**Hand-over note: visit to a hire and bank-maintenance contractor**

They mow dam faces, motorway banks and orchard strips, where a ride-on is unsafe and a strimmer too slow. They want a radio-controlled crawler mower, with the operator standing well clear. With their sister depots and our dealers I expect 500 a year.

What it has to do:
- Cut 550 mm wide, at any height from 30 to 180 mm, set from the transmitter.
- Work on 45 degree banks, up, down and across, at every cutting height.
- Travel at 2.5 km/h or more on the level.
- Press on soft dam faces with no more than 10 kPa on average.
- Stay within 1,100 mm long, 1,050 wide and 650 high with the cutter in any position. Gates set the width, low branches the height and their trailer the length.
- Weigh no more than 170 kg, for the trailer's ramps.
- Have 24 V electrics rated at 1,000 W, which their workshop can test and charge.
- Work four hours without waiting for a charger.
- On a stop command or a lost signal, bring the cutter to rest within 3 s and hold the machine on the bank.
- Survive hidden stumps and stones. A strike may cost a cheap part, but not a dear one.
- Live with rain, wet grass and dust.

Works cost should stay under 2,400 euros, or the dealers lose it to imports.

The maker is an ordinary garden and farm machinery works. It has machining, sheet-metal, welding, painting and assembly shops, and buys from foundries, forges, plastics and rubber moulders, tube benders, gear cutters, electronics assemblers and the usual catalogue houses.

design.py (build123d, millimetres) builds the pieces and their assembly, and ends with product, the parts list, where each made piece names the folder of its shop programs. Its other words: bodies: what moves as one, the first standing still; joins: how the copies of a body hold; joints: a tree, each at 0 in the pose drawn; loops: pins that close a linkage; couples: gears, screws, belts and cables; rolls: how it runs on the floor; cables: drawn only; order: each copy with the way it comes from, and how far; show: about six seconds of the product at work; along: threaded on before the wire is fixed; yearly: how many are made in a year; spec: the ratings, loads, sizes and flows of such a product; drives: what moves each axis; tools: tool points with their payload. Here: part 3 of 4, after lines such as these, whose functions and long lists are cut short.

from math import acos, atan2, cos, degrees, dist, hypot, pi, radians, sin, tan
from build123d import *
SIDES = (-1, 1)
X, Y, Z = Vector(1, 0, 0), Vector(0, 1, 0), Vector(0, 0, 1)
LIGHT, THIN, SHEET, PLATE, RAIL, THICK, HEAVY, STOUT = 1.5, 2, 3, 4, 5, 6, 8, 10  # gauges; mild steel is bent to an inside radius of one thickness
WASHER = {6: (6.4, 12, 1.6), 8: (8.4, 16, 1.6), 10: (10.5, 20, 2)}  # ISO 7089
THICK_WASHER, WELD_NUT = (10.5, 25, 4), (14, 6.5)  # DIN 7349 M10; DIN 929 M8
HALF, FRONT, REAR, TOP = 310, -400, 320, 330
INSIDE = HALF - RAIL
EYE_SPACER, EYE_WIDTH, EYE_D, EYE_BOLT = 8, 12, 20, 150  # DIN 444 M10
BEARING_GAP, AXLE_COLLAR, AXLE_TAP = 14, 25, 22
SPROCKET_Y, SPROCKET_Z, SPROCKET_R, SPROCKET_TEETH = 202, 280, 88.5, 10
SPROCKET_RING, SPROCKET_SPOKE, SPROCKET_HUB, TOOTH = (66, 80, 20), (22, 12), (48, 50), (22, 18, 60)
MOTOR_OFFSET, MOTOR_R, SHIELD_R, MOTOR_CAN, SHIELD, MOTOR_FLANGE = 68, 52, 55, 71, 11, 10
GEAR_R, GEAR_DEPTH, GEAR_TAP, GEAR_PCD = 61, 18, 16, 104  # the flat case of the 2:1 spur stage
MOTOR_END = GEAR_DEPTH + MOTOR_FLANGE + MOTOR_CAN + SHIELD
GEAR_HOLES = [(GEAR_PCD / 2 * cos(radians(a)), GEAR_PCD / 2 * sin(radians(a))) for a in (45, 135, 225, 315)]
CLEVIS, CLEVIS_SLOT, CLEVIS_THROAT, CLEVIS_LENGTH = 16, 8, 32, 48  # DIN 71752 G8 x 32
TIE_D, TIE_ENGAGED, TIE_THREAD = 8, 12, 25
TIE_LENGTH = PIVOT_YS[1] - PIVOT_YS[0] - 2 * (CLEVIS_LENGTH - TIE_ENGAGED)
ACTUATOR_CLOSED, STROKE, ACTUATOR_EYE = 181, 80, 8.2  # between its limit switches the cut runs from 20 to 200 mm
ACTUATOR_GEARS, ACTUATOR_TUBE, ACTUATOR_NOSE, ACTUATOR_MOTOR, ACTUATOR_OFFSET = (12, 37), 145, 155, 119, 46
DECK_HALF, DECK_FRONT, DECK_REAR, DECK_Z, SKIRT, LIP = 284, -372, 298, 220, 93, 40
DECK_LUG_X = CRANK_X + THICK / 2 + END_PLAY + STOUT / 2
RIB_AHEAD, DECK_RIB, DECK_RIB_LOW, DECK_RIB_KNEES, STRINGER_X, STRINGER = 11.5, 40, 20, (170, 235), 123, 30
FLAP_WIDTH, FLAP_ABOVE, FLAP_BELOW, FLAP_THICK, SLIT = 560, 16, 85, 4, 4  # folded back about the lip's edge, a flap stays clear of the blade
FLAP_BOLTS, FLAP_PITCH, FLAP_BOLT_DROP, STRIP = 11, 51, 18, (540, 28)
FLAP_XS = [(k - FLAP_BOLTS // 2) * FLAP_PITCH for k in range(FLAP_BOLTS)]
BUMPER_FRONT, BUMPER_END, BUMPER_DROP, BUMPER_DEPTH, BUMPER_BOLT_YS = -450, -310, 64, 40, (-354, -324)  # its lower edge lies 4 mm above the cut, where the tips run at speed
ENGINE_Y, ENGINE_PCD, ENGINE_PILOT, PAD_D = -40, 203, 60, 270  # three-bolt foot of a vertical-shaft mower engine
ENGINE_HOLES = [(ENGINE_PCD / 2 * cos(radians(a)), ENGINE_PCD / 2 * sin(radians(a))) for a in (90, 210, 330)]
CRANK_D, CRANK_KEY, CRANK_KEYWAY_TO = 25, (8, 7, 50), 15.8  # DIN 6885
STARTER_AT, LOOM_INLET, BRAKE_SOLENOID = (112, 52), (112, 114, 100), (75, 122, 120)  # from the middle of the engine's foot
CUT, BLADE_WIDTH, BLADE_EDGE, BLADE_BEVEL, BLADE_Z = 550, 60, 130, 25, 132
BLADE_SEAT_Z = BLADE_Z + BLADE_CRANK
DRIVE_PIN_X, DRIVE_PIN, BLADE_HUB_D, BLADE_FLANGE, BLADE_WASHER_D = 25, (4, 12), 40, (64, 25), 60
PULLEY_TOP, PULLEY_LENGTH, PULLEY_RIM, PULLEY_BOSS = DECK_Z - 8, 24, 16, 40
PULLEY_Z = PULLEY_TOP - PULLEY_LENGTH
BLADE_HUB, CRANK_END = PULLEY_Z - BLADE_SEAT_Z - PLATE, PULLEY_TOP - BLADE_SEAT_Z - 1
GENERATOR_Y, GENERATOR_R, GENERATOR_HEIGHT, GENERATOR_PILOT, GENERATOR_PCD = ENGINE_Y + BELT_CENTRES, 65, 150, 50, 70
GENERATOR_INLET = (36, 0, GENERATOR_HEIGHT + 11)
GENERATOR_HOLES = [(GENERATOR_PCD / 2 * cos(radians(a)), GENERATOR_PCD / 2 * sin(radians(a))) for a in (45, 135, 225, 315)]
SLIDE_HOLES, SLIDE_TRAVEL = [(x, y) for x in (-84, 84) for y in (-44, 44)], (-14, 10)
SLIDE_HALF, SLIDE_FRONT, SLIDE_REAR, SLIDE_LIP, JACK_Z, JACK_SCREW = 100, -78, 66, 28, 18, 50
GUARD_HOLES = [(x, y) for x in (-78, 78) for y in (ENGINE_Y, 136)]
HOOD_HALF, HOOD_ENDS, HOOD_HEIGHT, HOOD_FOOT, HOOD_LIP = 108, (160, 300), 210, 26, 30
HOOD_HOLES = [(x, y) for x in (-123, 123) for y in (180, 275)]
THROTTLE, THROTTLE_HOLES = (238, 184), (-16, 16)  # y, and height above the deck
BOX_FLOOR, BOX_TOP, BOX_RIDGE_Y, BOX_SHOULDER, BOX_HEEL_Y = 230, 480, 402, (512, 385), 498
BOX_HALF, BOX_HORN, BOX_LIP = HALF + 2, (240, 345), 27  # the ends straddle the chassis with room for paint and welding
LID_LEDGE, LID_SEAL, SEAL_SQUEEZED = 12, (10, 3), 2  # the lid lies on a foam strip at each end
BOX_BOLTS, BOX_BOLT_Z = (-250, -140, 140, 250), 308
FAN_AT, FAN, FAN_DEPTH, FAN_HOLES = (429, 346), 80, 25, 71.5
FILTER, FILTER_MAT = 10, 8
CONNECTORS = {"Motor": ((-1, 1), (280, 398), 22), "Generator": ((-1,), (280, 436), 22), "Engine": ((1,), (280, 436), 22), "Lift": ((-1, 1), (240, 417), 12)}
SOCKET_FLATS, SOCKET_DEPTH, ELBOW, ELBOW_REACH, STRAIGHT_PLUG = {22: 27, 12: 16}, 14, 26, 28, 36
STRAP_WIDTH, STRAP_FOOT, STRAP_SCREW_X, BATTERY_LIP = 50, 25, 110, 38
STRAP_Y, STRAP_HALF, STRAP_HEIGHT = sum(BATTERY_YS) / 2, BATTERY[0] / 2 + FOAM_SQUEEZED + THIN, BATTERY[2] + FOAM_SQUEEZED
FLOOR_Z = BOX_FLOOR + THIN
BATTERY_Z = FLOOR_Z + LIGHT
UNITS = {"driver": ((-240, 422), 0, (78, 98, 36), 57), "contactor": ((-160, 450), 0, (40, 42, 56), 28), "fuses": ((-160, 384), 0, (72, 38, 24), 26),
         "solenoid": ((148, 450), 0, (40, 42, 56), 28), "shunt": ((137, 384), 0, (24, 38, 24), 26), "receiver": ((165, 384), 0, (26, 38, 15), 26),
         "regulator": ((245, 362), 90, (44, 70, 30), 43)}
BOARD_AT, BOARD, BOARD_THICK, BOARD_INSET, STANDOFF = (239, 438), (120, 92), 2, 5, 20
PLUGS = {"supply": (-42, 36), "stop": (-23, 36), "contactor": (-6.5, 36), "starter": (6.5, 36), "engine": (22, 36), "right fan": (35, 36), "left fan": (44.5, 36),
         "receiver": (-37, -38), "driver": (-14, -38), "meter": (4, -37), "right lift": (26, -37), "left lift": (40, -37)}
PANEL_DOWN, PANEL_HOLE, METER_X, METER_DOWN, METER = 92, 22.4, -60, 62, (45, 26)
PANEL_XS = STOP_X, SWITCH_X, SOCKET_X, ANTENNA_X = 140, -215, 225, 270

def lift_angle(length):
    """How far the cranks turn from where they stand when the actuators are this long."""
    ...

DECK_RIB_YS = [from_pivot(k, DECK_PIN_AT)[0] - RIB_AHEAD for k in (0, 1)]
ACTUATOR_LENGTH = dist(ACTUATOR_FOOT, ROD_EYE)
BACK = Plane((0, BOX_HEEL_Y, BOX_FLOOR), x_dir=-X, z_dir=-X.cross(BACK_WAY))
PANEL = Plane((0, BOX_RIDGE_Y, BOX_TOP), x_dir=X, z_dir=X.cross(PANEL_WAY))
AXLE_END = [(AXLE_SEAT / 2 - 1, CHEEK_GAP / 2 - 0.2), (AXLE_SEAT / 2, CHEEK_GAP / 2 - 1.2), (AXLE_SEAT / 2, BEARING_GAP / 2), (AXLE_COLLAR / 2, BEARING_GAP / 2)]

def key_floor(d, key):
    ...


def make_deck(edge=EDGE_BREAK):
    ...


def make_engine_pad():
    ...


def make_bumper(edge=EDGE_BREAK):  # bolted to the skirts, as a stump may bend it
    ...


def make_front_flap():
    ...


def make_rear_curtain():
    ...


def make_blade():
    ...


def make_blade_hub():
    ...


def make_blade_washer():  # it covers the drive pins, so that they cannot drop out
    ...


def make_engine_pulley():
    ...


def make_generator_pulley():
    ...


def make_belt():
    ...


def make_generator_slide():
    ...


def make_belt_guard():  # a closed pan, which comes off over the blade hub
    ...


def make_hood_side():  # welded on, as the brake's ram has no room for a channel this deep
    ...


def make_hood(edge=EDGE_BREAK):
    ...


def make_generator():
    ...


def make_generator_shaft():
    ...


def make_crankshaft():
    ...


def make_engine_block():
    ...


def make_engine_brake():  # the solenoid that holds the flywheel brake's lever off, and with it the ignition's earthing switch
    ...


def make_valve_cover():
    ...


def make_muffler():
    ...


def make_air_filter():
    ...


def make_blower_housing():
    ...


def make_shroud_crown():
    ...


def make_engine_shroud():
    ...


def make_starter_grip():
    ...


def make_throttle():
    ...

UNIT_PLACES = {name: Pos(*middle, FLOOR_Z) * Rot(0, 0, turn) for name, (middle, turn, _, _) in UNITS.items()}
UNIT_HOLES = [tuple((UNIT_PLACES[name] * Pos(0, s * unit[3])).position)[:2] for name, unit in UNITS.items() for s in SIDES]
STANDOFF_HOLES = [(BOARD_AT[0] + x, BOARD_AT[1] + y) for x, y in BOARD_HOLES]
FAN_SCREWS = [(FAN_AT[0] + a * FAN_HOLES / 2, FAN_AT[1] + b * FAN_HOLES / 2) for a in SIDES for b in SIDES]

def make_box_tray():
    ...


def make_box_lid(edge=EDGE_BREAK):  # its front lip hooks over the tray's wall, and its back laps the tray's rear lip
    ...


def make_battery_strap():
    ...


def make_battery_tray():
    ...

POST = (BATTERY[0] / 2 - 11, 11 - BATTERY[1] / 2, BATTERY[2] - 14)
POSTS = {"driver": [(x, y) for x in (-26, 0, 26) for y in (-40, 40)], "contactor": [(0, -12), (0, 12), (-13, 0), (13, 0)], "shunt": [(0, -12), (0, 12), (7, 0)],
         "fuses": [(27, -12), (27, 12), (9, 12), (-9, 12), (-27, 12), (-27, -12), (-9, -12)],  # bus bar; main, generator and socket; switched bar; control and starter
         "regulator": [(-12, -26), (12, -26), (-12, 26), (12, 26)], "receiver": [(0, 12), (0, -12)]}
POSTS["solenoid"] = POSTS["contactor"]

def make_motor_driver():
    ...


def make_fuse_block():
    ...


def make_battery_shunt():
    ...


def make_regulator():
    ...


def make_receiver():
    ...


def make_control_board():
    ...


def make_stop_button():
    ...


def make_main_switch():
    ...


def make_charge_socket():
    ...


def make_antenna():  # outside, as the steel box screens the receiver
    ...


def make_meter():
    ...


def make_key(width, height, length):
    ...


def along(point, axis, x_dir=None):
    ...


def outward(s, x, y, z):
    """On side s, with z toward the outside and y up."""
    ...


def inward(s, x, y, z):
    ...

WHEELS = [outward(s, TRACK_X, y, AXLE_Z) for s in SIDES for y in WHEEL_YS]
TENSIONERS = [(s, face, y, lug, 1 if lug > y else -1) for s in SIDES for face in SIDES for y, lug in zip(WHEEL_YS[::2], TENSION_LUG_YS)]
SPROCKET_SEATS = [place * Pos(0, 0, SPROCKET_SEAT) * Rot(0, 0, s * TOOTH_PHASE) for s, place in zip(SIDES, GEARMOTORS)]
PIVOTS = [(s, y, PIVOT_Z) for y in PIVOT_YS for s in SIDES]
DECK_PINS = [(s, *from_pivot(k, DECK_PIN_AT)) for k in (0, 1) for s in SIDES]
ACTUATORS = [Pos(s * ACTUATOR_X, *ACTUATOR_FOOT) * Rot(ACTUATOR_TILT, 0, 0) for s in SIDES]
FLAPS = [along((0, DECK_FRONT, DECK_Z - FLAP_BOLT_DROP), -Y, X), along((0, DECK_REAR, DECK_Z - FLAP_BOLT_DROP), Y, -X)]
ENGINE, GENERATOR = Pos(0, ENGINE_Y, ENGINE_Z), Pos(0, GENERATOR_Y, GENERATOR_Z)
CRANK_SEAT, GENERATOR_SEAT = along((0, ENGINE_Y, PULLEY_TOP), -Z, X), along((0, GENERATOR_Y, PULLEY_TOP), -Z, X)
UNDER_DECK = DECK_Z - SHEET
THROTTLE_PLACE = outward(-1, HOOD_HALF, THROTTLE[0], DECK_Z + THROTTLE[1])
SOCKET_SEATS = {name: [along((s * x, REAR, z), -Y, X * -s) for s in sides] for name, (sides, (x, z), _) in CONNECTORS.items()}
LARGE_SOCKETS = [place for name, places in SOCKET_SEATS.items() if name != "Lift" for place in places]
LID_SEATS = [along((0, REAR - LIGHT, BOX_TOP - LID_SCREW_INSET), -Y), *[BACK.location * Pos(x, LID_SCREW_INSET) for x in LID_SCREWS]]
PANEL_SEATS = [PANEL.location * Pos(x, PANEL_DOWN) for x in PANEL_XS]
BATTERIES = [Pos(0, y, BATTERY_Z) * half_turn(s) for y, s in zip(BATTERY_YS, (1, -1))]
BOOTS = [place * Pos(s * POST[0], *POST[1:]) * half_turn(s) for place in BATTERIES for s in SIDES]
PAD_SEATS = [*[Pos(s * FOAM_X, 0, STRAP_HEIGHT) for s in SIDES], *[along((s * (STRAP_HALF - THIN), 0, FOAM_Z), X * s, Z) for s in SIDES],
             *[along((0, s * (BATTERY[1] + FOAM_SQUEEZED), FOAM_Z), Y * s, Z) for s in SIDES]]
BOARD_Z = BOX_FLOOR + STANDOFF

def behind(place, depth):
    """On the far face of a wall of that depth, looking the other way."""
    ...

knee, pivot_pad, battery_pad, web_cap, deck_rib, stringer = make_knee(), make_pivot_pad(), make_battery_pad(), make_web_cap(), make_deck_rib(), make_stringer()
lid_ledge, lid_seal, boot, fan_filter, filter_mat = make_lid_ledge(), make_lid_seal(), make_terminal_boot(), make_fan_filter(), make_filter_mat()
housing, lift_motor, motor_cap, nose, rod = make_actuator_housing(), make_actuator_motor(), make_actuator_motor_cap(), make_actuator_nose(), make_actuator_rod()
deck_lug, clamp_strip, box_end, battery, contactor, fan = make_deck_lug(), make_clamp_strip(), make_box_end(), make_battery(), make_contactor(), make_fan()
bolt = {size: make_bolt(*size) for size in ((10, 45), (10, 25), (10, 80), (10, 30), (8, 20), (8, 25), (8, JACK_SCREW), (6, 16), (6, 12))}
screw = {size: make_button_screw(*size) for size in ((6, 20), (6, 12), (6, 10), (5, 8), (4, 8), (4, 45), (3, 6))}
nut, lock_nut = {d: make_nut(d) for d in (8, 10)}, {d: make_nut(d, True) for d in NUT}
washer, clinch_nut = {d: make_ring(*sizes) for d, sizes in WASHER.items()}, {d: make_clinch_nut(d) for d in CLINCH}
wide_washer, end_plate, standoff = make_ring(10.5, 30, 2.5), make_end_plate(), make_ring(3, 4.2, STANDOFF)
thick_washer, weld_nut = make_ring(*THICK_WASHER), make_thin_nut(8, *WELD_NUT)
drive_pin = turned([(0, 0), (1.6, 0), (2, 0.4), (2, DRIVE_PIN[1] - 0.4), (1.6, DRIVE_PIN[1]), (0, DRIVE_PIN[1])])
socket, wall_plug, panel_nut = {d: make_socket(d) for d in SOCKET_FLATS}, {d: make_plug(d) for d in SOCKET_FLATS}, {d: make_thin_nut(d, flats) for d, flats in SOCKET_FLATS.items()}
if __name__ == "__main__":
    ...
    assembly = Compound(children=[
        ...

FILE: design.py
        *[place * Pos(0, -ACTUATOR_LENGTH, 0) * rod for place in ACTUATORS],  # Actuator rod
        Pos(0, 0, DECK_Z) * make_deck(),  # Deck-1
        Pos(0, ENGINE_Y, DECK_Z) * make_engine_pad(),  # Engine pad-1
        *[Pos(s * DECK_LUG_X, y, z) * deck_lug for s, y, z in DECK_PINS],  # Deck lug
        *[Pos(0, y, DECK_Z) * deck_rib for y in DECK_RIB_YS],  # Deck rib
        *[Pos(s * (STRINGER_X + THICK / 2), sum(DECK_RIB_YS) / 2, DECK_Z) * stringer for s in SIDES],  # Stringer
        FLAPS[0] * make_front_flap(),  # Front flap-1
        FLAPS[1] * make_rear_curtain(),  # Rear curtain-1
        *[place * Pos(0, 0, FLAP_THICK) * clamp_strip for place in FLAPS],  # Clamp strip
        *[place * Pos(x, 0, FLAP_THICK + SHEET) * screw[6, 20] for place in FLAPS for x in FLAP_XS],  # Flap screw
        *[behind(place * Pos(x, 0), SHEET) * lock_nut[6] for place in FLAPS for x in FLAP_XS],  # Flap nut
        Pos(0, 0, DECK_Z - BUMPER_DROP) * make_bumper(),  # Bumper-1
        *[outward(s, DECK_HALF + RAIL, y, DECK_Z - BUMPER_DROP) * bolt[8, 20] for s in SIDES for y in BUMPER_BOLT_YS],  # Bumper bolt
        *[inward(s, DECK_HALF - SHEET, y, DECK_Z - BUMPER_DROP) * lock_nut[8] for s in SIDES for y in BUMPER_BOLT_YS],  # Bumper nut
        ENGINE * make_engine_block(),  # Engine block-1
        ENGINE * make_engine_brake(),  # Engine brake-1
        ENGINE * make_valve_cover(),  # Valve cover-1
        ENGINE * make_muffler(),  # Muffler-1
        ENGINE * make_air_filter(),  # Air filter-1
        ENGINE * make_blower_housing(),  # Blower housing-1
        ENGINE * make_engine_shroud(),  # Engine shroud-1
        ENGINE * make_shroud_crown(),  # Shroud crown-1
        ENGINE * make_starter_grip(),  # Starter grip-1
        CRANK_SEAT * make_crankshaft(),  # Crankshaft-1
        *[along((x, ENGINE_Y + y, UNDER_DECK), -Z) * bolt[8, 25] for x, y in ENGINE_HOLES],  # Engine bolt
        CRANK_SEAT * Pos(key_floor(CRANK_D, CRANK_KEY), 0, CRANK_END / 2) * make_key(*CRANK_KEY),  # Crankshaft key-1
        Pos(0, ENGINE_Y, PULLEY_Z) * make_engine_pulley(),  # Engine pulley-1
        Pos(0, ENGINE_Y, BLADE_SEAT_Z + PLATE) * make_blade_hub(),  # Blade hub-1
        *[Pos(s * DRIVE_PIN_X, ENGINE_Y, BLADE_SEAT_Z) * drive_pin for s in SIDES],  # Drive pin
        Pos(0, ENGINE_Y, BLADE_Z) * make_blade(),  # Blade-1
        along((0, ENGINE_Y, BLADE_SEAT_Z), -Z) * make_blade_washer(),  # Blade washer-1
        along((0, ENGINE_Y, BLADE_SEAT_Z - THICK), -Z) * bolt[10, 30],  # Blade bolt-1
        Pos(0, GENERATOR_Y, DECK_Z) * make_generator_slide(),  # Generator slide-1
        GENERATOR * make_generator(),  # Generator-1
        GENERATOR_SEAT * make_generator_shaft(),  # Generator shaft-1
        *[along((x, GENERATOR_Y + y, DECK_Z), -Z) * bolt[6, 16] for x, y in GENERATOR_HOLES],  # Generator bolt
        *[along((x, GENERATOR_Y + y, UNDER_DECK), -Z) * washer[8] for x, y in SLIDE_HOLES],  # Slide washer
        *[along((x, GENERATOR_Y + y, UNDER_DECK - WASHER[8][2]), -Z) * bolt[8, 20] for x, y in SLIDE_HOLES],  # Slide bolt
        *[GENERATOR * Pos(x, y) * weld_nut for x, y in SLIDE_HOLES],  # Slide nut
        along((0, GENERATOR_Y + SLIDE_FRONT - JACK_SCREW, DECK_Z + JACK_Z), -Y) * bolt[8, JACK_SCREW],  # Jack screw-1
        *[along((0, DECK_RIB_YS[1] + e * THICK / 2, DECK_Z + JACK_Z), Y * e) * nut[8] for e in SIDES],  # Jack nut
        Pos(0, GENERATOR_Y, PULLEY_Z) * make_generator_pulley(),  # Generator pulley-1
        Pos(0, ENGINE_Y, PULLEY_Z + PULLEY_RIM / 2) * make_belt(),  # Belt-1
        Pos(0, 0, UNDER_DECK) * make_belt_guard(),  # Belt guard-1
        Pos(0, 0, DECK_Z) * make_hood(),  # Hood-1
        Pos(0, 0, DECK_Z) * make_hood_side(),  # Hood side-1
        *[Pos(x, y, DECK_Z) * clinch_nut[6] for x, y in GUARD_HOLES],  # Clinch nut M6
        *[along((x, y, UNDER_DECK), -Z) * clinch_nut[6] for x, y in HOOD_HOLES],  # Clinch nut M6

        *[along((s * STRAP_SCREW_X, STRAP_Y, BOX_FLOOR), -Z) * clinch_nut[6] for s in SIDES],  # Clinch nut M6
        *[along((x, y, UNDER_DECK - LIGHT), -Z) * screw[6, 10] for x, y in GUARD_HOLES],  # Cover screw
        *[Pos(x, y, DECK_Z + LIGHT) * screw[6, 10] for x, y in HOOD_HOLES],  # Cover screw
        *[Pos(s * STRAP_SCREW_X, STRAP_Y, BATTERY_Z + THIN) * screw[6, 12] for s in SIDES],  # Strap screw
        THROTTLE_PLACE * make_throttle(),  # Throttle-1
        *[behind(THROTTLE_PLACE * Pos(y, 0), LIGHT) * bolt[6, 12] for y in THROTTLE_HOLES],  # Throttle bolt
        Pos(0, 0, 0) * make_box_tray(),  # Box tray-1
        *[Pos(s * (BOX_HALF + LIGHT / 2), 0, 0) * box_end for s in SIDES],  # Box end
        *[Pos(s * (BOX_HALF - LID_LEDGE / 2), 0, 0) * lid_ledge for s in SIDES],  # Lid ledge
        *[Pos(s * (BOX_HALF - LID_SEAL[0] / 2), 0, 0) * lid_seal for s in SIDES],  # Lid seal
        Pos(0, 0, 0) * make_box_lid(),  # Box lid-1
        *[along((x, REAR + THIN, BOX_BOLT_Z), Y) * bolt[8, 20] for x in BOX_BOLTS],  # Box bolt
        *[along((x, REAR - PLATE, BOX_BOLT_Z), -Y) * lock_nut[8] for x in BOX_BOLTS],  # Box nut
        *[place * screw[5, 8] for place in LID_SEATS],  # Lid screw
        *[behind(place, LIGHT + THIN) * clinch_nut[5] for place in LID_SEATS],  # Clinch nut M5
        *[place * battery for place in BATTERIES],  # Battery
        *[place * boot for place in BOOTS],  # Terminal boot
        Pos(0, STRAP_Y, FLOOR_Z) * make_battery_tray(),  # Battery tray-1
        Pos(0, STRAP_Y, BATTERY_Z) * make_battery_strap(),  # Battery strap-1
        *[Pos(0, STRAP_Y, BATTERY_Z) * place * battery_pad for place in PAD_SEATS],  # Battery pad
        UNIT_PLACES["driver"] * make_motor_driver(),  # Motor driver-1
        *[UNIT_PLACES[name] * contactor for name in ("contactor", "solenoid")],  # Contactor
        UNIT_PLACES["fuses"] * make_fuse_block(),  # Fuse block-1
        UNIT_PLACES["shunt"] * make_battery_shunt(),  # Battery shunt-1
        UNIT_PLACES["receiver"] * make_receiver(),  # Receiver-1
        UNIT_PLACES["regulator"] * make_regulator(),  # Regulator-1
        *[along((x, y, BOX_FLOOR), -Z) * clinch_nut[4] for x, y in UNIT_HOLES],  # Clinch nut M4
        *[Pos(x, y, FLOOR_Z + 3) * screw[4, 8] for x, y in UNIT_HOLES],  # Unit screw
        *[Pos(x, y, BOX_FLOOR) * standoff for x, y in STANDOFF_HOLES],  # Standoff
        Pos(*BOARD_AT, BOARD_Z) * make_control_board(),  # Control board-1
        *[Pos(x, y, BOARD_Z + BOARD_THICK) * screw[3, 6] for x, y in STANDOFF_HOLES],  # Board screw
        *[inward(s, BOX_HALF, *FAN_AT) * fan_filter for s in SIDES],  # Fan filter
        *[inward(s, BOX_HALF, *FAN_AT) * filter_mat for s in SIDES],  # Filter mat
        *[inward(s, BOX_HALF - FILTER, *FAN_AT) * fan for s in SIDES],  # Fan
        *[outward(s, BOX_HALF + LIGHT, y, z) * screw[4, 45] for s in SIDES for y, z in FAN_SCREWS],  # Fan screw
        *[inward(s, BOX_HALF - FILTER - FAN_DEPTH, y, z) * lock_nut[4] for s in SIDES for y, z in FAN_SCREWS],  # Fan nut
        *[place * socket[22] for place in SOCKET_SEATS["Motor"]],  # Motor socket
        *[place * wall_plug[22] for place in SOCKET_SEATS["Motor"]],  # Motor plug
        SOCKET_SEATS["Generator"][0] * socket[22],  # Generator socket-1
        SOCKET_SEATS["Generator"][0] * wall_plug[22],  # Generator plug-1
        SOCKET_SEATS["Engine"][0] * socket[22],  # Engine socket-1
        SOCKET_SEATS["Engine"][0] * wall_plug[22],  # Engine plug-1
        *[place * socket[12] for place in SOCKET_SEATS["Lift"]],  # Lift socket
        *[place * wall_plug[12] for place in SOCKET_SEATS["Lift"]],  # Lift plug
        *[behind(place, THIN) * panel_nut[12] for place in SOCKET_SEATS["Lift"]],  # Socket nut
        PANEL_SEATS[0] * make_stop_button(),  # Stop button-1
        PANEL_SEATS[1] * make_main_switch(),  # Main switch-1
        PANEL_SEATS[2] * make_charge_socket(),  # Charge socket-1
        PANEL_SEATS[3] * make_antenna(),  # Antenna-1
        *[behind(place, LIGHT) * panel_nut[22] for place in PANEL_SEATS],  # Panel nut
        *[behind(place, THIN) * panel_nut[22] for place in LARGE_SOCKETS],  # Panel nut
        PANEL.location * Pos(METER_X, METER_DOWN) * make_meter(),  # Voltmeter-1
    ])


def copies(name, *numbers):
    return [f"{name}-{n}" for n in numbers]


def first(name, count):
    return copies(name, *range(1, count + 1))


def made(name, finish, material="mild steel S235", **more):
    return {name: {"folder": name.lower().replace(" ", "_"), "material": material, "finish": finish, **more}}


def thread(male, d, pitch, start, end):
    return {"male": male, "d": d, "pitch": pitch, "from": list(start), "to": list(end)}


def unit(name, parts):
    """The parts of one bought unit: finish, material and grams of each, and its threads."""
    return {part: {"bought": name, "finish": finish, "material": material, "grams": grams, **({"threads": rest[0]} if rest else {})}
            for part, (finish, material, grams, *rest) in parts.items()}


def put(names, way=None, travel=40, **more):
    return {"put": [names] if isinstance(names, str) else names, **({"from": list(Vector(way)), "travel": travel} if way is not None else {}), **more}


def each(name, places, travel=40, start=1, sense=1):
    """A step for each copy, which comes along its own z."""
    return [put(f"{name}-{k}", place.z_axis.direction * sense, travel) for k, place in enumerate(places, start)]


def group(name, *steps):
    return {"group": name, "steps": list(steps)}


def hinge(name, on, at, axis=X, moves=None, **more):
    return {"name": name, "type": "hinge", "on": on, "moves": moves or name, "at": list(at), "axis": list(axis), **more}


RED, BLACK, ZINC, YELLOW = "#dc1f14 paint", "#141414 paint", "zinc steel", "#c9a445 zinc steel"
FREE_CUTTING, ALLOY, HANDS = "free-cutting steel 11SMnPb30", "alloy steel 42CrMo4", ("right", "left")
WHEEL_NAMES = [f"{hand} {name}" for hand in HANDS for name in ("front idler", "roller", "rear idler")]
TRACK_PEAK = 110
LIFT_RANGE = [round(lift_angle(ACTUATOR_CLOSED + out), 1) for out in (0, STROKE)]
ROD_RANGE = [round(ACTUATOR_CLOSED + out - ACTUATOR_LENGTH, 1) for out in (0, STROKE)]
ENGINE_PARTS = ["Engine block-1", "Engine brake-1", "Valve cover-1", "Muffler-1", "Air filter-1", "Blower housing-1", "Engine shroud-1", "Shroud crown-1", "Starter grip-1"]
GEARMOTOR_PARTS, ACTUATOR_PARTS = ("Gear case", "Drive motor", "Motor end shield", "Motor brake"), ("Actuator housing", "Actuator motor", "Actuator motor cap", "Actuator nose")
SIDE_PLATES, TRACK_FRAMES = ("Right side plate-1", "Left side plate-1"), ("Right track frame-1", "Left track frame-1")
CRANKS = [*first("Front crank", 2), *first("Rear crank", 2)]
FLOOR_UNITS = ["Motor driver-1", "Contactor-1", "Fuse block-1", "Contactor-2", "Battery shunt-1", "Receiver-1", "Regulator-1"]
CONNECTOR_KINDS = {"Motor": "2 + 2 poles, 50 A", "Generator": "3 poles, 40 A", "Engine": "2 + 4 poles, 50 A", "Lift": "2 poles, 5 A"}
MATED = [[f"{name} {half}-{k}" for half in ("socket", "plug")] for name, (sides, _, _) in CONNECTORS.items() for k in range(1, len(sides) + 1)]

pieces = {
    **{name: piece for plate in ("Right side plate", "Left side plate", "Front beam", "Rear member", "Right track frame", "Left track frame", "Inner cheek", "Rib", "Web", "Web cap",
                                 "Tension lug", "Actuator lug", "Knee", "Pivot pad", "Box tray", "Box end", "Lid ledge", "Box lid") for name, piece in made(plate, RED).items()},
    **{name: piece for plate in ("Front crank", "Push arm", "Rear crank", "Deck", "Engine pad", "Deck rib", "Stringer", "Clamp strip", "Bumper", "Generator slide", "Belt guard",
                                 "Hood", "Hood side", "Battery tray", "Battery strap") for name, piece in made(plate, BLACK).items()},
    **{name: piece for part in ("Eye spacer", "Sleeve", "Pivot spacer", "Rod spacer", "Clevis pin", "Foot pin", "Blade hub", "Engine pulley",
                                "Generator pulley") for name, piece in made(part, ZINC, FREE_CUTTING).items()},
    **made("Deck lug", BLACK, threads=[thread(False, 10, 1.5, (-STOUT / 2, 0, 0), (STOUT / 2, 0, 0))]),
    **made("Cross tube", BLACK, "structural steel S355"),
    **made("Rod pin", ZINC, ALLOY),
    **made("End plate", "#222222 zinc steel", ALLOY),
    **made("Blade washer", "blackened steel", ALLOY),
    **made("Wheel", "#2c3230 paint", "cast iron"),
    **made("Sprocket", BLACK, "ductile iron"),
    **made("Axle", ZINC, "steel C45", threads=[thread(False, 10, 1.5, (0, 0, s * AXLE_END[0][1]), (0, 0, s * (AXLE_END[0][1] - AXLE_TAP))) for s in SIDES]),
    **made("Bush", "bronze", "phosphor bronze"),
    **made("Tie rod", ZINC, FREE_CUTTING, threads=[thread(True, TIE_D, 1.25, (0, 0, s * TIE_LENGTH / 2), (0, 0, s * (TIE_LENGTH / 2 - TIE_THREAD))) for s in SIDES]),
    **made("Front flap", "#5d5132 rubber", "rubber NR"),
    **made("Rear curtain", "black rubber", "rubber NR"),
    **made("Blade", "blackened steel", ALLOY),
    **made("Control board", "green plastic", "FR4"),
    **unit("rubber track 150 x 60 x 32 links", {"Track": ("#2b2a26 rubber", "rubber NR", 5200)}),
    **unit("sealed ball bearing 6204-2RS", {"Bearing inner ring": ("steel", "steel", 35), "Bearing outer ring": ("steel", "steel", 72)}),
    **unit("ribbed plug for tube 20 x 2.5", {"Tube plug": ("black plastic", "LDPE", 2)}),
    **unit("V-belt SPZ 800", {"Belt": ("black rubber", "rubber CR", 60)}),
    **unit("brushed DC gear motor 24 V 500 W, 40:1 by a spur stage and a two-stage planetary head, with spring-applied brake", {
        "Gear case": ("aluminium", "aluminium A380", 2500, [thread(False, 8, 1.25, (x, y, 0), (x, y, -GEAR_TAP)) for x, y in GEAR_HOLES]),
        "Drive motor": (BLACK, "steel", 2900), "Motor end shield": ("aluminium", "aluminium A380", 200), "Motor brake": (BLACK, "steel", 500),
        "Output shaft": ("steel", "steel", 480, [thread(False, 8, 1.25, (0, 0, SPROCKET_HUB[1] - 1), (0, 0, SPROCKET_HUB[1] - 21))])}),
    **unit("linear actuator 24 V 40 W, 1500 N, 80 mm stroke, self-locking lead screw with limit switches", {
        "Actuator housing": ("aluminium", "aluminium", 480), "Actuator motor": ("#4a4e55 paint", "steel", 300), "Actuator motor cap": (ZINC, "steel", 20),
        "Actuator nose": ("black plastic", "PA6", 10), "Actuator rod": ("aluminium", "aluminium", 110)}),
    **unit("petrol engine 224 cc 4.5 kW, vertical shaft, with recoil and 24 V electric starter, "
           "and a spring-applied flywheel brake and stop switch held off by a 24 V 10 W solenoid", {
        "Engine block": ("#2a2a2a paint", "aluminium A380", 9400, [thread(False, 8, 1.25, (x, y, 0), (x, y, 19)) for x, y in ENGINE_HOLES]),
        "Engine brake": (ZINC, "steel", 400), "Valve cover": (ZINC, "steel", 150), "Muffler": (BLACK, "steel", 900),
        "Air filter": ("black plastic", "PP", 700), "Blower housing": ("black plastic", "PA6-GF30", 3200),
        "Engine shroud": ("#e0201a plastic", "PP", 500), "Shroud crown": ("#262826 plastic", "PP", 500), "Starter grip": ("black plastic", "PP", 80),
        "Crankshaft": ("steel", "steel", 810, [thread(False, 10, 1.5, (0, 0, CRANK_END), (0, 0, CRANK_END - 28))])}),
    **unit("permanent-magnet generator 28 V 1000 W", {
        "Generator": (BLACK, "aluminium A380", 2800, [thread(False, 6, 1, (x, y, 0), (x, y, 15)) for x, y in GENERATOR_HOLES]),
        "Generator shaft": ("steel", "steel", 1630, [thread(False, 8, 1.25, (0, 0, PULLEY_LENGTH - 1), (0, 0, PULLEY_LENGTH - 21))])}),
    **unit("throttle control with friction lever", {"Throttle": ("black plastic", "PA6", 120, [thread(False, 6, 1, (y, 0, 0), (y, 0, 14)) for y in THROTTLE_HOLES])}),
    **unit("sealed lead-acid battery 12 V 20 Ah", {"Battery": ("#303236 plastic", "ABS", 5900)}),
    **unit("dual H-bridge motor driver 24 V, 2 x 50 A, with brake outputs", {"Motor driver": ("aluminium", "aluminium", 380)}),
    **unit("DC contactor 100 A, 24 V coil", {"Contactor": ("black plastic", "PA6-GF30", 250)}),
    **unit("fuse block with fuses 80 A, 50 A and 10 A on one bus bar, and 10 A and 40 A on another", {"Fuse block": ("black plastic", "PA6-GF30", 140)}),
    **unit("current shunt 100 A 75 mV, in a holder", {"Battery shunt": ("black plastic", "PA6-GF30", 70)}),
    **unit("insulating boot for a 12 mm battery post", {"Terminal boot": ("black rubber", "rubber EPDM", 4)}),
    **unit("self-adhesive EPDM foam strip 10 x 3", {"Lid seal": ("black foam", "foam", 2)}),
    **unit("fan filter 80 mm, with a mat of open-cell foam", {"Fan filter": ("black plastic", "ABS", 17), "Filter mat": ("black foam", "foam", 1)}),
    **unit("self-adhesive EPDM foam pad 30 x 50 x 6", {"Battery pad": ("black foam", "foam", 1)}),
    **unit("panel antenna 2.4 GHz, 22 mm", {"Antenna": ("black plastic", "ABS", 15, [thread(True, 22, 1, (0, 0, 0), (0, 0, -14))])}),
    **unit("radio receiver 2.4 GHz 5 V, with failsafe", {"Receiver": ("black plastic", "ABS", 20)}),
    **unit("rectifier-regulator 28 V 40 A, with a shunt input that limits the battery's charge to 6 A", {"Regulator": ("aluminium", "aluminium", 220)}),
    **unit("fan 80 mm 24 V 2 W", {"Fan": ("black plastic", "PBT-GF30", 80)}),
    **unit("emergency stop button 22 mm, latching, 10 A", {"Stop button": ("red plastic", "PC", 60, [thread(True, 22, 1, (0, 0, 0), (0, 0, -14))])}),
    **unit("main switch 22 mm, 100 A", {"Main switch": ("black plastic", "PA6-GF30", 110, [thread(True, 22, 1, (0, 0, 0), (0, 0, -14))])}),
    **unit("charging socket 22 mm with cap, 10 A", {"Charge socket": (ZINC, "zinc", 40, [thread(True, 22, 1, (0, 0, 0), (0, 0, -14))])}),
    **unit("panel nut M22 x 1", {"Panel nut": (ZINC, "brass", 8, [thread(False, 22, 1, (0, 0, 0), (0, 0, 5))])}),
    **unit("clip-in panel voltmeter 24 V", {"Voltmeter": ("black plastic", "ABS", 20)}),
    **unit("panel nut M12 x 1", {"Socket nut": (ZINC, "brass", 4, [thread(False, 12, 1, (0, 0, 0), (0, 0, 5))])}),
    **{part: piece for name, (_, _, d) in CONNECTORS.items() for part, piece in unit(f"keyed panel connector M{d}, IP67, {CONNECTOR_KINDS[name]}", {
        f"{name} socket": ("black plastic", "PA6", d, [thread(True, d, 1, (0, 0, 0), (0, 0, -SOCKET_DEPTH))]), f"{name} plug": ("black plastic", "PA6", 2 * d)}).items()},
    **unit("eye bolt DIN 444 M10 x 150", {"Eye bolt": ("#3a3630 zinc steel", "steel", 95, [thread(True, 10, 1.5, (0, 0, 20), (0, 0, EYE_BOLT))])}),
    **unit("clevis DIN 71752 G8 x 32", {"Clevis": (YELLOW, "steel", 50, [thread(False, TIE_D, 1.25, (0, 0, CLEVIS_LENGTH), (0, 0, CLEVIS_THROAT))])}),
    **unit("parallel key DIN 6885 A 8 x 7 x 45", {"Key": ("steel", "steel", 19)}),
    **unit("parallel key DIN 6885 A 6 x 6 x 20", {"Generator key": ("steel", "steel", 5)}),
    **unit("parallel key DIN 6885 A 8 x 7 x 50", {"Crankshaft key": ("steel", "steel", 21)}),
    **unit("thick washer DIN 7349 M10", {"Thrust washer": (ZINC, "steel", 13)}),
    **unit("weld nut DIN 929 M8", {"Slide nut": (BLACK, "mild steel S235", 6, [thread(False, 8, 1.25, (0, 0, 0), (0, 0, WELD_NUT[1]))])}),
    **unit("washer ISO 7093 M10", {"Roller washer": (YELLOW, "steel", 12)}),
    "Circlip": {"bought": "circlip DIN 472 47 x 1.75", "finish": "blackened steel", "material": "spring steel", "grams": 7, "flexible": True},
    **{name: {"bought": standard, "finish": YELLOW} for name, standard in {
        "Idler bolt": "ISO4017 M10x45", "Roller bolt": "ISO4017 M10x25", "Pivot bolt": "ISO4017 M10x80", "Idler washer": "ISO7089 M10", "Pivot washer": "ISO7089 M10"}.items()},
    **{name: {"bought": standard, "finish": ZINC} for name, standard in {
        "Tension nut": "ISO4032 M10", "Gearmotor bolt": "ISO4017 M8x20", "End bolt": "ISO4017 M8x20",
        "Hanger bolt": "ISO4017 M10x25", "Pivot nut": "ISO7040 M10", "Jam nut": "ISO4032 M8", "E-clip": "DIN6799 6", "Flap screw": "ISO7380 M6x20", "Flap nut": "ISO7040 M6",
        "Bumper bolt": "ISO4017 M8x20", "Bumper nut": "ISO7040 M8", "Engine bolt": "ISO4017 M8x25", "Drive pin": "ISO2338 4x12", "Blade bolt": "ISO4017 M10x30", "Generator bolt": "ISO4017 M6x16", "Slide washer": "ISO7089 M8",
        "Slide bolt": "ISO4017 M8x20", "Jack screw": f"ISO4017 M8x{JACK_SCREW}", "Jack nut": "ISO4032 M8", "Clinch nut M6": "CLINCH M6",
        "Clinch nut M5": "CLINCH M5", "Clinch nut M4": "CLINCH M4", "Cover screw": "ISO7380 M6x10", "Strap screw": "ISO7380 M6x12", "Throttle bolt": "ISO4017 M6x12", "Box bolt": "ISO4017 M8x20",
        "Box nut": "ISO7040 M8", "Lid screw": "ISO7380 M5x8", "Unit screw": "ISO7380 M4x8", "Standoff": f"STANDOFF M3x{STANDOFF}", "Board screw": "ISO7380 M3x6",
        "Fan screw": "ISO7380 M4x45", "Fan nut": "ISO10511 M4"}.items()},
}

bodies = {
    "frame": [],
    **{name: [f"Wheel-{k}", *copies("Bearing outer ring", 2 * k - 1, 2 * k), *copies("Circlip", 2 * k - 1, 2 * k)] for k, name in enumerate(WHEEL_NAMES, 1)},
    **{f"{hand} sprocket": [f"{part}-{k}" for part in ("Output shaft", "Sprocket", "Key", "End plate", "End bolt")] for k, hand in enumerate(HANDS, 1)},
    "lever": ["Cross tube-1", *[copy for part in ("Tube plug", "Front crank", "Push arm", "Rod pin", "Rod spacer") for copy in first(part, 2)],
              *copies("Bush", 1, 2, 5, 6), *copies("E-clip", 7, 8)],
    **{f"{hand} crank": [f"Rear crank-{k}", *copies("Bush", k + 2, k + 6)] for k, hand in enumerate(HANDS, 1)},
    **{f"{hand} tie rod": [f"Tie rod-{k}", *[f"{part}-{n}" for part in ("Clevis", "Jam nut", "Clevis pin", "E-clip") for n in (k, k + 2)]] for k, hand in enumerate(HANDS, 1)},
    **{f"{hand} actuator": [f"{part}-{k}" for part in ACTUATOR_PARTS] for k, hand in enumerate(HANDS, 1)},
    **{f"{hand} rod": [f"Actuator rod-{k}"] for k, hand in enumerate(HANDS, 1)},
    "deck": ["Deck-1", "Engine pad-1", *first("Deck lug", 4), *first("Deck rib", 2), *first("Stringer", 2), "Front flap-1", "Rear curtain-1", *first("Clamp strip", 2),
             *first("Flap screw", 2 * FLAP_BOLTS), *first("Flap nut", 2 * FLAP_BOLTS), "Bumper-1", *first("Bumper bolt", 4), *first("Bumper nut", 4), *ENGINE_PARTS, *first("Engine bolt", 3), "Generator slide-1", "Generator-1",
             *first("Generator bolt", 4), *first("Slide washer", 4), *first("Slide bolt", 4), *first("Slide nut", 4), "Jack screw-1", *first("Jack nut", 2),
             "Belt-1", "Belt guard-1", "Hood-1", "Hood side-1", *first("Clinch nut M6", 8), *first("Cover screw", 8),
             "Throttle-1", *first("Throttle bolt", 2), *first("Hanger bolt", 4), *[f"{part}-{n}" for part in ("Sleeve", "Thrust washer") for n in range(5, 9)]],
    "blade": ["Crankshaft-1", "Crankshaft key-1", "Engine pulley-1", "Blade hub-1", *first("Drive pin", 2), "Blade-1", "Blade washer-1", "Blade bolt-1"],
    "generator": ["Generator shaft-1", "Generator key-1", "Generator pulley-1", "End plate-3", "End bolt-3"],
}

# All welds are MIG fillets, made in a jig before coating. Each screw that has no lock nut or jam nut goes in with thread locker.
joins = [
    *[[plate, other, "weld"] for k, plate in enumerate(SIDE_PLATES, 1)
      for other in ("Front beam-1", "Rear member-1", TRACK_FRAMES[k - 1], f"Rib-{k}", f"Web-{k}", f"Web cap-{k}", f"Knee-{k}",
                    *copies("Pivot pad", k, k + 2), *copies("Actuator lug", 2 * k - 1, 2 * k))],
    *[["Rear member-1", knee, "weld"] for knee in first("Knee", 2)],
    *[[frame, f"{other}-{k}", "weld"] for k, frame in enumerate(TRACK_FRAMES, 1) for other in ("Inner cheek", "Rib", "Web")],
    *[[TRACK_FRAMES[s > 0] if face == s else f"Inner cheek-{1 + (s > 0)}", f"Tension lug-{k}", "weld"] for k, (s, face, *_) in enumerate(TENSIONERS, 1)],
    *[["Cross tube-1", arm, "weld"] for arm in (*first("Front crank", 2), *first("Push arm", 2))],
    *[[f"Web-{k}", f"Web cap-{k}", "weld"] for k in (1, 2)],
    *[["Deck-1", other, "weld"] for other in ("Engine pad-1", *first("Deck rib", 2), *first("Stringer", 2), *first("Deck lug", 4))],
    *[[stringer, other, "weld"] for stringer in first("Stringer", 2) for other in ("Engine pad-1", *first("Deck rib", 2))],
    *[[f"Deck lug-{k}", f"Deck rib-{(k + 1) // 2}", "weld"] for k in range(1, 5)],
    *[[nut, "Generator slide-1", "weld"] for nut in first("Slide nut", 4)],
    ["Hood-1", "Hood side-1", "weld"],
    *[["Box tray-1", end, "weld"] for end in first("Box end", 2)],
    *[join for k in (1, 2) for join in ([f"Box end-{k}", f"Lid ledge-{k}", "weld"], [f"Lid seal-{k}", f"Lid ledge-{k}", "glue"])],
    *[[f"Terminal boot-{k}", f"Battery-{(k + 1) // 2}", "press"] for k in range(1, 5)],
    *[[f"Bearing outer ring-{k}", f"Wheel-{(k + 1) // 2}", "press"] for k in range(1, 13)],
    *[[f"Circlip-{k}", f"Wheel-{(k + 1) // 2}", "snap"] for k in range(1, 13)],
    *[[f"E-clip-{k}", pin, "snap"] for k, pin in enumerate([*first("Clevis pin", 4), *first("Foot pin", 2), *first("Rod pin", 2)], 1)],
    *[[f"Bush-{k + 1}", CRANKS[k % 4], "press"] for k in range(8)],
    *[[plug, "Cross tube-1", "press"] for plug in first("Tube plug", 2)],
    *[[pin, "Blade hub-1", "press"] for pin in first("Drive pin", 2)],
    *[[nut, "Deck-1", "press"] for nut in first("Clinch nut M6", 8)],
    *[[nut, "Box tray-1", "press"] for nut in (*copies("Clinch nut M6", 9, 10), *first("Clinch nut M5", 4), *first("Clinch nut M4", len(UNIT_HOLES)), *first("Standoff", 4))],
    *[[f"Battery pad-{k}", "Battery strap-1" if k <= 4 else "Battery tray-1", "glue"] for k in range(1, 7)],
    ["Voltmeter-1", "Box lid-1", "snap"],
]


def wheel_steps(k):
    out = WHEELS[k - 1].z_axis.direction
    rings = [[f"Bearing inner ring-{n}", f"Bearing outer ring-{n}"] for n in (2 * k - 1, 2 * k)]
    return [group(f"wheel {k}", put(f"Wheel-{k}"), put(f"Circlip-{2 * k - 1}", -out, 15), put(rings[0], out, 50), put(f"Axle-{k}", out, 65), put(rings[1], out),
                  put(f"Circlip-{2 * k}", out, 25)),
            put(f"@wheel {k}", -Z, 130)]


def tensioner_steps(k):
    _, face, _, _, way = TENSIONERS[k - 1]
    return [group(f"tensioner {k}", put(f"Eye bolt-{k}"), put(f"Tension nut-{k}", Y * way, 70)), put(f"Eye spacer-{k}", X * face), put(f"@tensioner {k}", Y * -way, 70),
            put(f"Idler washer-{k}", X * face), put(f"Idler bolt-{k}", X * face, 50), put(f"Tension nut-{k + 8}", Y * way, 60)]


def keyed_steps(k, seat, key, wheel):
    out = seat.z_axis.direction
    return [put(key, seat.x_axis.direction, 10), put(wheel, out, 70), put(f"End plate-{k}", out), put(f"End bolt-{k}", out)]


def side_steps(k, s):
    """The running gear of one side."""
    return [*[step for n in range(3 * k - 2, 3 * k + 1) for step in wheel_steps(n)],
            *[put(f"{part}-{n}", X * face) for n, face in zip((2 * k - 1, 2 * k), SIDES) for part in ("Roller washer", "Roller bolt")],
            *[step for n in range(4 * k - 3, 4 * k + 1) for step in tensioner_steps(n)],
            put([f"{part}-{k}" for part in (*GEARMOTOR_PARTS, "Output shaft")], X * -s, 122), put(copies("Gearmotor bolt", *range(4 * k - 3, 4 * k + 1)), X * s),
            *keyed_steps(k, SPROCKET_SEATS[k - 1], f"Key-{k}", f"Sprocket-{k}")]


def crank_steps(k, s):
    """The bushes go into crank k on the bench."""
    return [put(f"Bush-{k}", X * s, 15), put(f"Bush-{k + 4}", X * -s, 15)]


def pivot_steps(k, s):
    return [put(f"Pivot spacer-{k}", -Z, 330), put(f"Sleeve-{k}", X * -s, 15), put(f"Pivot washer-{k}", X * s), put(f"Pivot bolt-{k}", X * s, 80),
            put(f"Thrust washer-{k}", X * -s, 30), put(f"Pivot nut-{k}", X * -s, 30)]


def hanger_steps(k, s):
    """Bolt, washer and sleeve come down beside the engine as one, and the sleeve's chamfer finds the bush. The play in the sleeves lets the parallelogram be set true."""
    return [group(f"hanger {k}", put(f"Hanger bolt-{k}"), put(f"Thrust washer-{k + 4}", X * s), put(f"Sleeve-{k + 4}", X * s)),
            put(f"@hanger {k}", path=[[-s * 22.5, 0, 0], [0, 0, 300]])]


def linkage_steps(k, s):
    """Tie rod and actuator of one side."""
    return [group(f"tie rod {k}", put(f"Tie rod-{k}"), put(f"Jam nut-{k}", -Y), put(f"Jam nut-{k + 2}", Y), put(f"Clevis-{k}", -Y), put(f"Clevis-{k + 2}", Y)),
            put(f"@tie rod {k}", Vector(0, 1, 2).normalized(), 60), put(copies("Clevis pin", k, k + 2), X * s, 25), put(copies("E-clip", k, k + 2), Z, 15),
            put([f"{part}-{k}" for part in (*ACTUATOR_PARTS, "Actuator rod")], Z, 180), put(f"Foot pin-{k}", X * s, 30),
            put(f"Rod spacer-{k}", -Y, 30), put(f"Rod pin-{k}", X * s, 60), put(copies("E-clip", k + 4, k + 6), Z, 15)]


order = [
    put(SIDE_PLATES[0]), put("Front beam-1", X, 40), put("Rear member-1", X, 40), put(SIDE_PLATES[1], X, 40),
    *[step for k, s in enumerate(SIDES, 1) for step in (
        group(f"track frame {k}", put(TRACK_FRAMES[k - 1]), put(f"Inner cheek-{k}", -Z),
              *[put(f"Tension lug-{n}", X * TENSIONERS[n - 1][1]) for n in range(4 * k - 3, 4 * k + 1)]),
        put(f"@track frame {k}", X * s), put([f"Rib-{k}", f"Web-{k}"], X * s, 70), put(f"Web cap-{k}", X * s, 70), put(f"Knee-{k}", -Z, 60), put(copies("Pivot pad", k, k + 2), X * -s),
        *[put(lug, Z) for lug in copies("Actuator lug", 2 * k - 1, 2 * k)])],
    *side_steps(1, -1), *side_steps(2, 1),
    group("deck", put("Deck-1"), put(first("Deck rib", 2), Z, 100), put(first("Stringer", 2), Z), put(["Engine pad-1", *first("Deck lug", 4)], Z),
          put(first("Clinch nut M6", 4), Z), put(copies("Clinch nut M6", 5, 6, 7, 8), -Z),
          *[step for k, (flap, way) in enumerate((("Front flap-1", -Y), ("Rear curtain-1", Y))) for step in (
              put(flap, way), put(f"Clamp strip-{k + 1}", way), put(first("Flap screw", 2 * FLAP_BOLTS)[k * FLAP_BOLTS:][:FLAP_BOLTS], way),
              put(first("Flap nut", 2 * FLAP_BOLTS)[k * FLAP_BOLTS:][:FLAP_BOLTS], path=[list(way * -11), [0, 0, -120]]))],
          put("Bumper-1", -Y, 80), *[step for k, s in enumerate(SIDES, 1) for step in (
              put(copies("Bumper bolt", 2 * k - 1, 2 * k), X * s), put(copies("Bumper nut", 2 * k - 1, 2 * k), X * -s))],
          group("jack", put("Jack screw-1"), put("Jack nut-1", Y)), put("@jack", path=[[0, -32, 0], [0, 0, 60]]), put("Jack nut-2", Y, 30),
          put([*ENGINE_PARTS, "Crankshaft-1"], Z, 120), put(first("Engine bolt", 3), -Z),
          group("slide", put("Generator slide-1"), put(first("Slide nut", 4), Z)),
          group("generator", put(["Generator-1", "Generator shaft-1"]), put("@slide", -Z, 70), put(first("Generator bolt", 4), -Z)),
          put("@generator", Z, 60), put(first("Slide washer", 4), -Z), put(first("Slide bolt", 4), -Z),
          *keyed_steps(3, GENERATOR_SEAT, "Generator key-1", "Generator pulley-1"), put("Crankshaft key-1", X, 10), put("Engine pulley-1", -Z, 90),
          put("Belt-1", in_place="wound"),  # it is endless, and goes over the pulleys with the generator slid forward
          group("hub", put("Blade hub-1"), put(first("Drive pin", 2), -Z)), put("@hub", -Z, 70), put("Belt guard-1", -Z, 110), put(first("Cover screw", 4), -Z),
          put("Blade-1", -Z), put("Blade washer-1", -Z), put("Blade bolt-1", -Z),
          group("hood", put("Hood-1"), put("Hood side-1", X), put("Throttle-1", -X), put(first("Throttle bolt", 2), X)),
          put("@hood", Z, 200), put(copies("Cover screw", 5, 6, 7, 8), Z)),
    group("lever", put("Cross tube-1"), *[put(f"{arm}-{k}", X * s, 70) for arm in ("Front crank", "Push arm", "Tube plug") for k, s in enumerate(SIDES, 1)],
          *crank_steps(1, -1), *crank_steps(2, 1)),
    put("@lever", Z, 150),
    *[step for k, s in ((3, -1), (4, 1)) for step in (group(f"crank {k}", put(CRANKS[k - 1]), *crank_steps(k, s)), put(f"@crank {k}", Z, 150))],
    *[step for k, (s, _, _) in enumerate(PIVOTS, 1) for step in pivot_steps(k, s)],
    group("box", put("Box tray-1"), *[step for k, s in enumerate(SIDES, 1) for step in (
              group(f"end {k}", put(f"Box end-{k}"), put(f"Lid ledge-{k}", X * -s)), put(f"@end {k}", X * s))],
          put([*copies("Clinch nut M6", 9, 10), *first("Clinch nut M4", len(UNIT_HOLES)), *first("Standoff", 4)], -Z),
          put("Clinch nut M5-1", Y), put(copies("Clinch nut M5", 2, 3, 4), -BACK.z_dir), put(first("Lid seal", 2), (0, 0.7, 0.7)),
          *[put(pair, -Y) for pair in MATED], put([*copies("Panel nut", 5, 6, 7, 8), *first("Socket nut", 2)], Y, 20),
          put("Control board-1", Z, 260), put(first("Board screw", 4), Z, 260), put(FLOOR_UNITS, Z), put(first("Unit screw", len(UNIT_HOLES)), Z),
          *[step for k, s in enumerate(SIDES, 1) for step in (
              put([f"Fan filter-{k}", f"Filter mat-{k}"], X * -s), put(f"Fan-{k}", X * -s), put(copies("Fan screw", *range(4 * k - 3, 4 * k + 1)), X * s, 50),
              put(copies("Fan nut", *range(4 * k - 3, 4 * k + 1)), X * -s, 15))]),
    put("@box", Y, 120), put(first("Box bolt", 4), Y), put(first("Box nut", 4), path=[[0, -16, 0], [0, 0, -330]]),
    put("@deck", -Z, 540),
    *[step for k, (s, _, _) in enumerate(DECK_PINS, 1) for step in hanger_steps(k, s)],
    *linkage_steps(1, -1), *linkage_steps(2, 1),
    put(first("Track", 2), in_place="wound"),  # they are endless, and are worked on with both idlers slid in
    group("tray", put("Battery tray-1"), put("Battery pad-5", Y), put("Battery pad-6", -Y)), put("@tray", Z, 260), put("Battery-1", Z, 260), put("Battery-2", Z, 260),
    put(first("Terminal boot", 4), Z, 100),
    group("strap", put("Battery strap-1"), put(first("Battery pad", 2), -Z), put("Battery pad-3", X), put("Battery pad-4", -X)),
    put("@strap", Z, 260), put(first("Strap screw", 2), Z, 260),
    group("lid", put("Box lid-1"), put(["Stop button-1", "Main switch-1", "Charge socket-1", "Antenna-1", "Voltmeter-1"], PANEL.z_dir, 50),
          put(first("Panel nut", 4), -PANEL.z_dir, 45)),
    put("@lid", Z, 260, turn={"at": [0, REAR, BOX_TOP - BOX_LIP], "axis": [1, 0, 0], "angle": 25}), *each("Lid screw", LID_SEATS),
]


def cable(d, finish, *corners):
    """Straight runs through corners on the frame, with bends of 3.2 diameters."""
    spots = [Vector(c) for c in corners]
    ways = [(b - a).normalized() for a, b in zip(spots, spots[1:])]
    through = [("frame", spots[0], ways[0])]
    for spot, a, b in zip(spots[1:], ways, ways[1:]):
        reach = 3.2 * d * tan(acos(a.dot(b)) / 2)
        through += [("frame", spot - a * reach, a), ("frame", spot + b * reach, b)]
    through.append(("frame", spots[-1], ways[-1]))
    return {"d": d, "finish": finish, "through": [[body, list(Vector(spot)), list(Vector(way).normalized())] for body, spot, way in through]}


def post(name, k):
    return (UNIT_PLACES[name] * Pos(*POSTS[name][k], UNITS[name][2][2] + 8)).position


def plug(name):
    return Vector(BOARD_AT[0] + PLUGS[name][0], BOARD_AT[1] + PLUGS[name][1], BOARD_Z + BOARD_THICK)


def rise(spot, z):
    return spot, Vector(spot.X, spot.Y, z)


def fall(spot, z):
    return rise(spot, z)[::-1]


def into_panel(x, depth, run, down=PANEL_DOWN):
    return [PANEL.from_local_coords((x, down, -z)) for z in (depth + run, depth)]


def slack(a, b, z, y=342):
    """A bight by the front wall, so that the lid can be laid down behind the box with its leads on."""
    return (a, y, z), (b, y, z)


def off_battery(k, end, run):
    spot = (BATTERIES[k] * Pos(end * (POST[0] + 6), POST[1], POST[2] + 5.5)).position
    return spot, spot + X * (run if spot.X > 0 else -run)


def across(a, b, y, z=414):
    """From one end of the box to the other, over the batteries."""
    return (a, y, z), (b, y, z)


def up_and_across(y):
    """From the board's end of the box, up between battery strap and stop button."""
    return (108, y, 335), *across(108, -110, y)


def into_socket(name, k, run, shift=0):
    """To the back of a connector in the front wall; shift sets leads one above the other."""
    return [(SOCKET_SEATS[name][k] * Pos(0, 0, -depth)).position + Z * shift for depth in (SOCKET_DEPTH + run, SOCKET_DEPTH)]

def loom(d, name, k, *rows):
    """A sheathed cable from its plug, through (body, point, direction)."""
    seat = SOCKET_SEATS[name][k]
    start = (seat * Pos(0, 0, STRAIGHT_PLUG), seat.z_axis) if name == "Lift" else (seat * Pos(ELBOW_REACH, 0, ELBOW), seat.x_axis)
    rows = [("frame", start[0].position, start[1].direction), *rows]
    return {"d": d, "finish": LEAD, "through": [[body, list(Vector(spot)), list(Vector(way).normalized())] for body, spot, way in rows]}


def motor_lead(s):
    rim, x = SHIELD_R * cos(radians(45)), INSIDE - MOTOR_END + SHIELD / 2
    return loom(10, "Motor", s > 0, ("frame", (s * x, SPROCKET_Y + rim, SPROCKET_Z + MOTOR_OFFSET + rim), (0, -1, -0.3)))


def lift_lead(s, hand):
    inlet = (ACTUATORS[s > 0] * Pos(0, -ACTUATOR_GEARS[0], ACTUATOR_OFFSET)).position
    return loom(6, "Lift", s > 0, ("frame", (s * 252, 200, 410), (s * 0.25, -1, -0.1)), ("frame", (s * 294, 60, 372), (s * 0.05, -1, -0.1)), (f"{hand} actuator", inlet, -Y))


# Supply rails
#   24 V battery: two 12 V 20 Ah blocks in series, with a shunt in their link and a boot on each post, to the fuse block's bus bar. The generator feeds the bar at 28 V, 36 A,
#       through the regulator and a 50 A fuse; the regulator reads the shunt and holds the blocks' share to 6 A. The socket charges through a 10 A fuse.
#       All returns meet at the motor driver's minus post.
#   24 V switched: 80 A fuse and main switch (16 mm2). A 10 A fuse leads from it to the control board, and a 40 A fuse to the starter's contactor (30 A for seconds, 6 mm2).
#   24 V drive, 2 x 26 A rated and 2 x 50 A peak: through the contactor to the motor driver. The contactor's coil hangs on the stop rail.
#   24 V stop rail, 4.5 A: from the board's 7.5 A fuse through the stop button; it feeds both coils, the relays, the actuators and the engine's solenoid.
#       The controller reads it, so that nothing starts again by itself.
#   5 V, 0.5 A: the board's converter, for controller and receiver.
# Loads
#   Track motors and their brakes: the driver's two bridges and brake outputs, by one cable each (2 x 4 + 2 x 0.5 mm2).
#   Actuators, 1.7 A each, with their own limit switches: the board's reversing relays, by one cable each (2 x 1 mm2).
#   Starter and solenoid (0.4 A): one cable (2 x 6 + 2 x 0.75 mm2). The engine runs only while the run relay feeds the solenoid: stop button, main switch,
#       a lost signal, a pulled plug or a broken core all let the spring earth the ignition and brake the flywheel (6 N m; the blade stands in 2 s).
#   Receiver and motor driver: the controller's pulse inputs and outputs.      Fans, one in and one out, and voltmeter: the board's fused 24 V.
# A cable of several cores is drawn to one of its terminals
PLUS, MINUS, LEAD = "red plastic", "black plastic", "black rubber"
STAR, FAN_X = post("driver", 3), BOX_HALF - FILTER - FAN_DEPTH / 2
INLETS = {"generator": (GENERATOR * Pos(GENERATOR_INLET)).position, "engine": (ENGINE * Pos(LOOM_INLET)).position, "solenoid": (ENGINE * Pos(BRAKE_SOLENOID)).position}
cables = [
    cable(7, PLUS, *off_battery(0, -1, 47.5), *fall(post("fuses", 0), 340)),
    cable(7, PLUS, *off_battery(0, 1, 51.5), *fall(post("shunt", 0), 340)),
    cable(7, PLUS, *off_battery(1, -1, 51.5), *fall(post("shunt", 1), 320)),
    cable(7, PLUS, *rise(post("fuses", 1), 298), *slack(-112, SWITCH_X - 16, 298), *into_panel(SWITCH_X + 4, 40, 32)),
    cable(7, PLUS, *rise(post("contactor", 0), 324), *slack(-172, SWITCH_X - 14, 324), *into_panel(SWITCH_X - 4, 40, 26)),
    cable(7, PLUS, *rise(post("contactor", 1), 322), *fall(post("driver", 5), 322)),
    cable(7, MINUS, *off_battery(1, 1, 154), *fall(STAR, 340)),
    cable(10, LEAD, *rise(post("driver", 0), 330), *into_socket("Motor", 0, 44)),
    cable(10, LEAD, *rise(post("driver", 2), 440), (170, 382, 440), (250, 400, 402), *into_socket("Motor", 1, 40)),
    cable(10, LEAD, *rise(post("regulator", 2), 455), (-180, 350, 455), (-230, 395, 442), *into_socket("Generator", 0, 44)),
    cable(4.5, PLUS, *rise(post("fuses", 6), 420), (110, 372, 420), (148, 420, 380), *fall(post("solenoid", 0), 340)),
    cable(4.5, PLUS, *rise(post("solenoid", 1), 345), (200, 420, 400), *into_socket("Engine", 0, 50, 5)),
    cable(4.5, MINUS, *rise(STAR, 370), *across(-150, 200, 384), *into_socket("Engine", 0, 26)),
    cable(4, LEAD, *rise(plug("engine"), 400), *into_socket("Engine", 0, 40, -5)),
    cable(6, LEAD, *rise(plug("right lift"), 425), (-180, 362, 425), *into_socket("Lift", 0, 28)),
    cable(6, LEAD, *rise(plug("left lift"), 290), (246, 385, 320), *into_socket("Lift", 1, 30)),
    cable(6, PLUS, *rise(post("regulator", 0), 370), *across(190, -125, 342), *fall(post("fuses", 2), 385)),
    cable(6, MINUS, *rise(post("regulator", 1), 360), *across(180, -150, 360), *fall(STAR, 350)),
    cable(3, LEAD, *rise(post("shunt", 2), 300), *fall(post("regulator", 3), 300)),
    cable(6, PLUS, *rise(post("fuses", 4), 318), *fall(post("contactor", 0), 318)),
    cable(4, PLUS, *rise(plug("supply") - X * 4, 330), *up_and_across(398), *fall(post("fuses", 5), 400)),
    cable(4, MINUS, *rise(plug("supply") + X * 4, 324), *up_and_across(410), *fall(STAR, 360)),
    cable(4, LEAD, *rise(plug("stop"), 300), *slack(190, STOP_X + 10, 300), *into_panel(STOP_X, 42, 22)),
    cable(4, LEAD, *rise(plug("contactor"), 340), *up_and_across(416), *fall(post("contactor", 3), 350)),
    cable(4, LEAD, *rise(plug("starter"), 316), *fall(post("solenoid", 3), 316)),
    cable(4, LEAD, *rise(plug("receiver"), 284), *fall(post("receiver", 0), 284)),
    cable(2, LEAD, *rise(post("receiver", 1), 288), *slack(155, ANTENNA_X - 22, 288), (ANTENNA_X - 14, 420, 380), *into_panel(ANTENNA_X, 14, 12)),
    cable(4, LEAD, *rise(plug("driver"), 422), (-170, 404, 422), *fall(post("driver", 1), 365)),
    cable(3, LEAD, *rise(plug("meter"), 430), *slack(60, METER_X, 446), *into_panel(METER_X, 18, 18, METER_DOWN)),
    cable(3, LEAD, *rise(plug("left fan"), 286), (FAN_X, FAN_AT[0], 286), (FAN_X, FAN_AT[0], FAN_AT[1] - FAN / 2)),
    cable(3, LEAD, *rise(plug("right fan"), 296), *up_and_across(422), (-FAN_X, FAN_AT[0], 414), (-FAN_X, FAN_AT[0], FAN_AT[1] + FAN / 2)),
    cable(4, PLUS, *rise(post("fuses", 3), 385), *across(-130, 150, 391), (190, 350, 350), (SOCKET_X + 3, 350, 330), *into_panel(SOCKET_X + 3, 24, 30)),
    cable(4, MINUS, *rise(post("regulator", 1), 312), *slack(250, SOCKET_X - 70, 312), *into_panel(SOCKET_X - 3, 24, 30)),
    *[motor_lead(s) for s in SIDES],
    *[lift_lead(s, hand) for s, hand in zip(SIDES, HANDS)],
    # The deck's two looms have length for the whole lift. The generator's sags along the box and enters the hood's open rear; the engine's arches between hood and gearmotor.
    loom(11, "Generator", 0, ("frame", (-210, 296, 428), (1, 0.1, -0.6)), ("deck", (-105, 309, 335), X), ("deck", INLETS["generator"] + (0, 84, 0), X),
         ("deck", INLETS["generator"] + (42, 42, 0), -Y), ("deck", INLETS["generator"], -X)),
    loom(11, "Engine", 0, ("frame", (195, 288, 456), (-1, -0.3, 0.7)), ("frame", (144, 244, 484), (-0.3, -1, 0)), ("frame", (138, 200, 430), (0, -0.1, -1)),
         ("deck", (136, 152, 302), (-0.1, -1, -0.1)), ("deck", INLETS["engine"], -Y)),
    {"d": 4, "finish": LEAD, "through": [["deck", list(INLETS["engine"] + (0, -22, 18)), [0, 0, 1]], ["deck", list(INLETS["solenoid"] + (24, -13, 14)), [-0.7, 0.7, 0]],
                                         ["deck", list(INLETS["solenoid"]), [-0.7, 0.2, -0.7]]]},
    {"d": 5, "finish": "steel", "through": [["deck", [-HOOD_HALF - 12, THROTTLE[0] - 48, DECK_Z + THROTTLE[1] - 14], [0, -1, -0.1]],
                                            ["deck", [-126, 104, 340], [0, -0.6, -1]], ["deck", [-84, ENGINE_Y + 50, 286], [0.5, -1, 0]]]},  # throttle cable
]

product = {
    "name": "Radio-controlled crawler mower, 550 mm cut",
    "yearly": 500,
    "pieces": pieces,
    "bodies": bodies,
    "joins": joins,
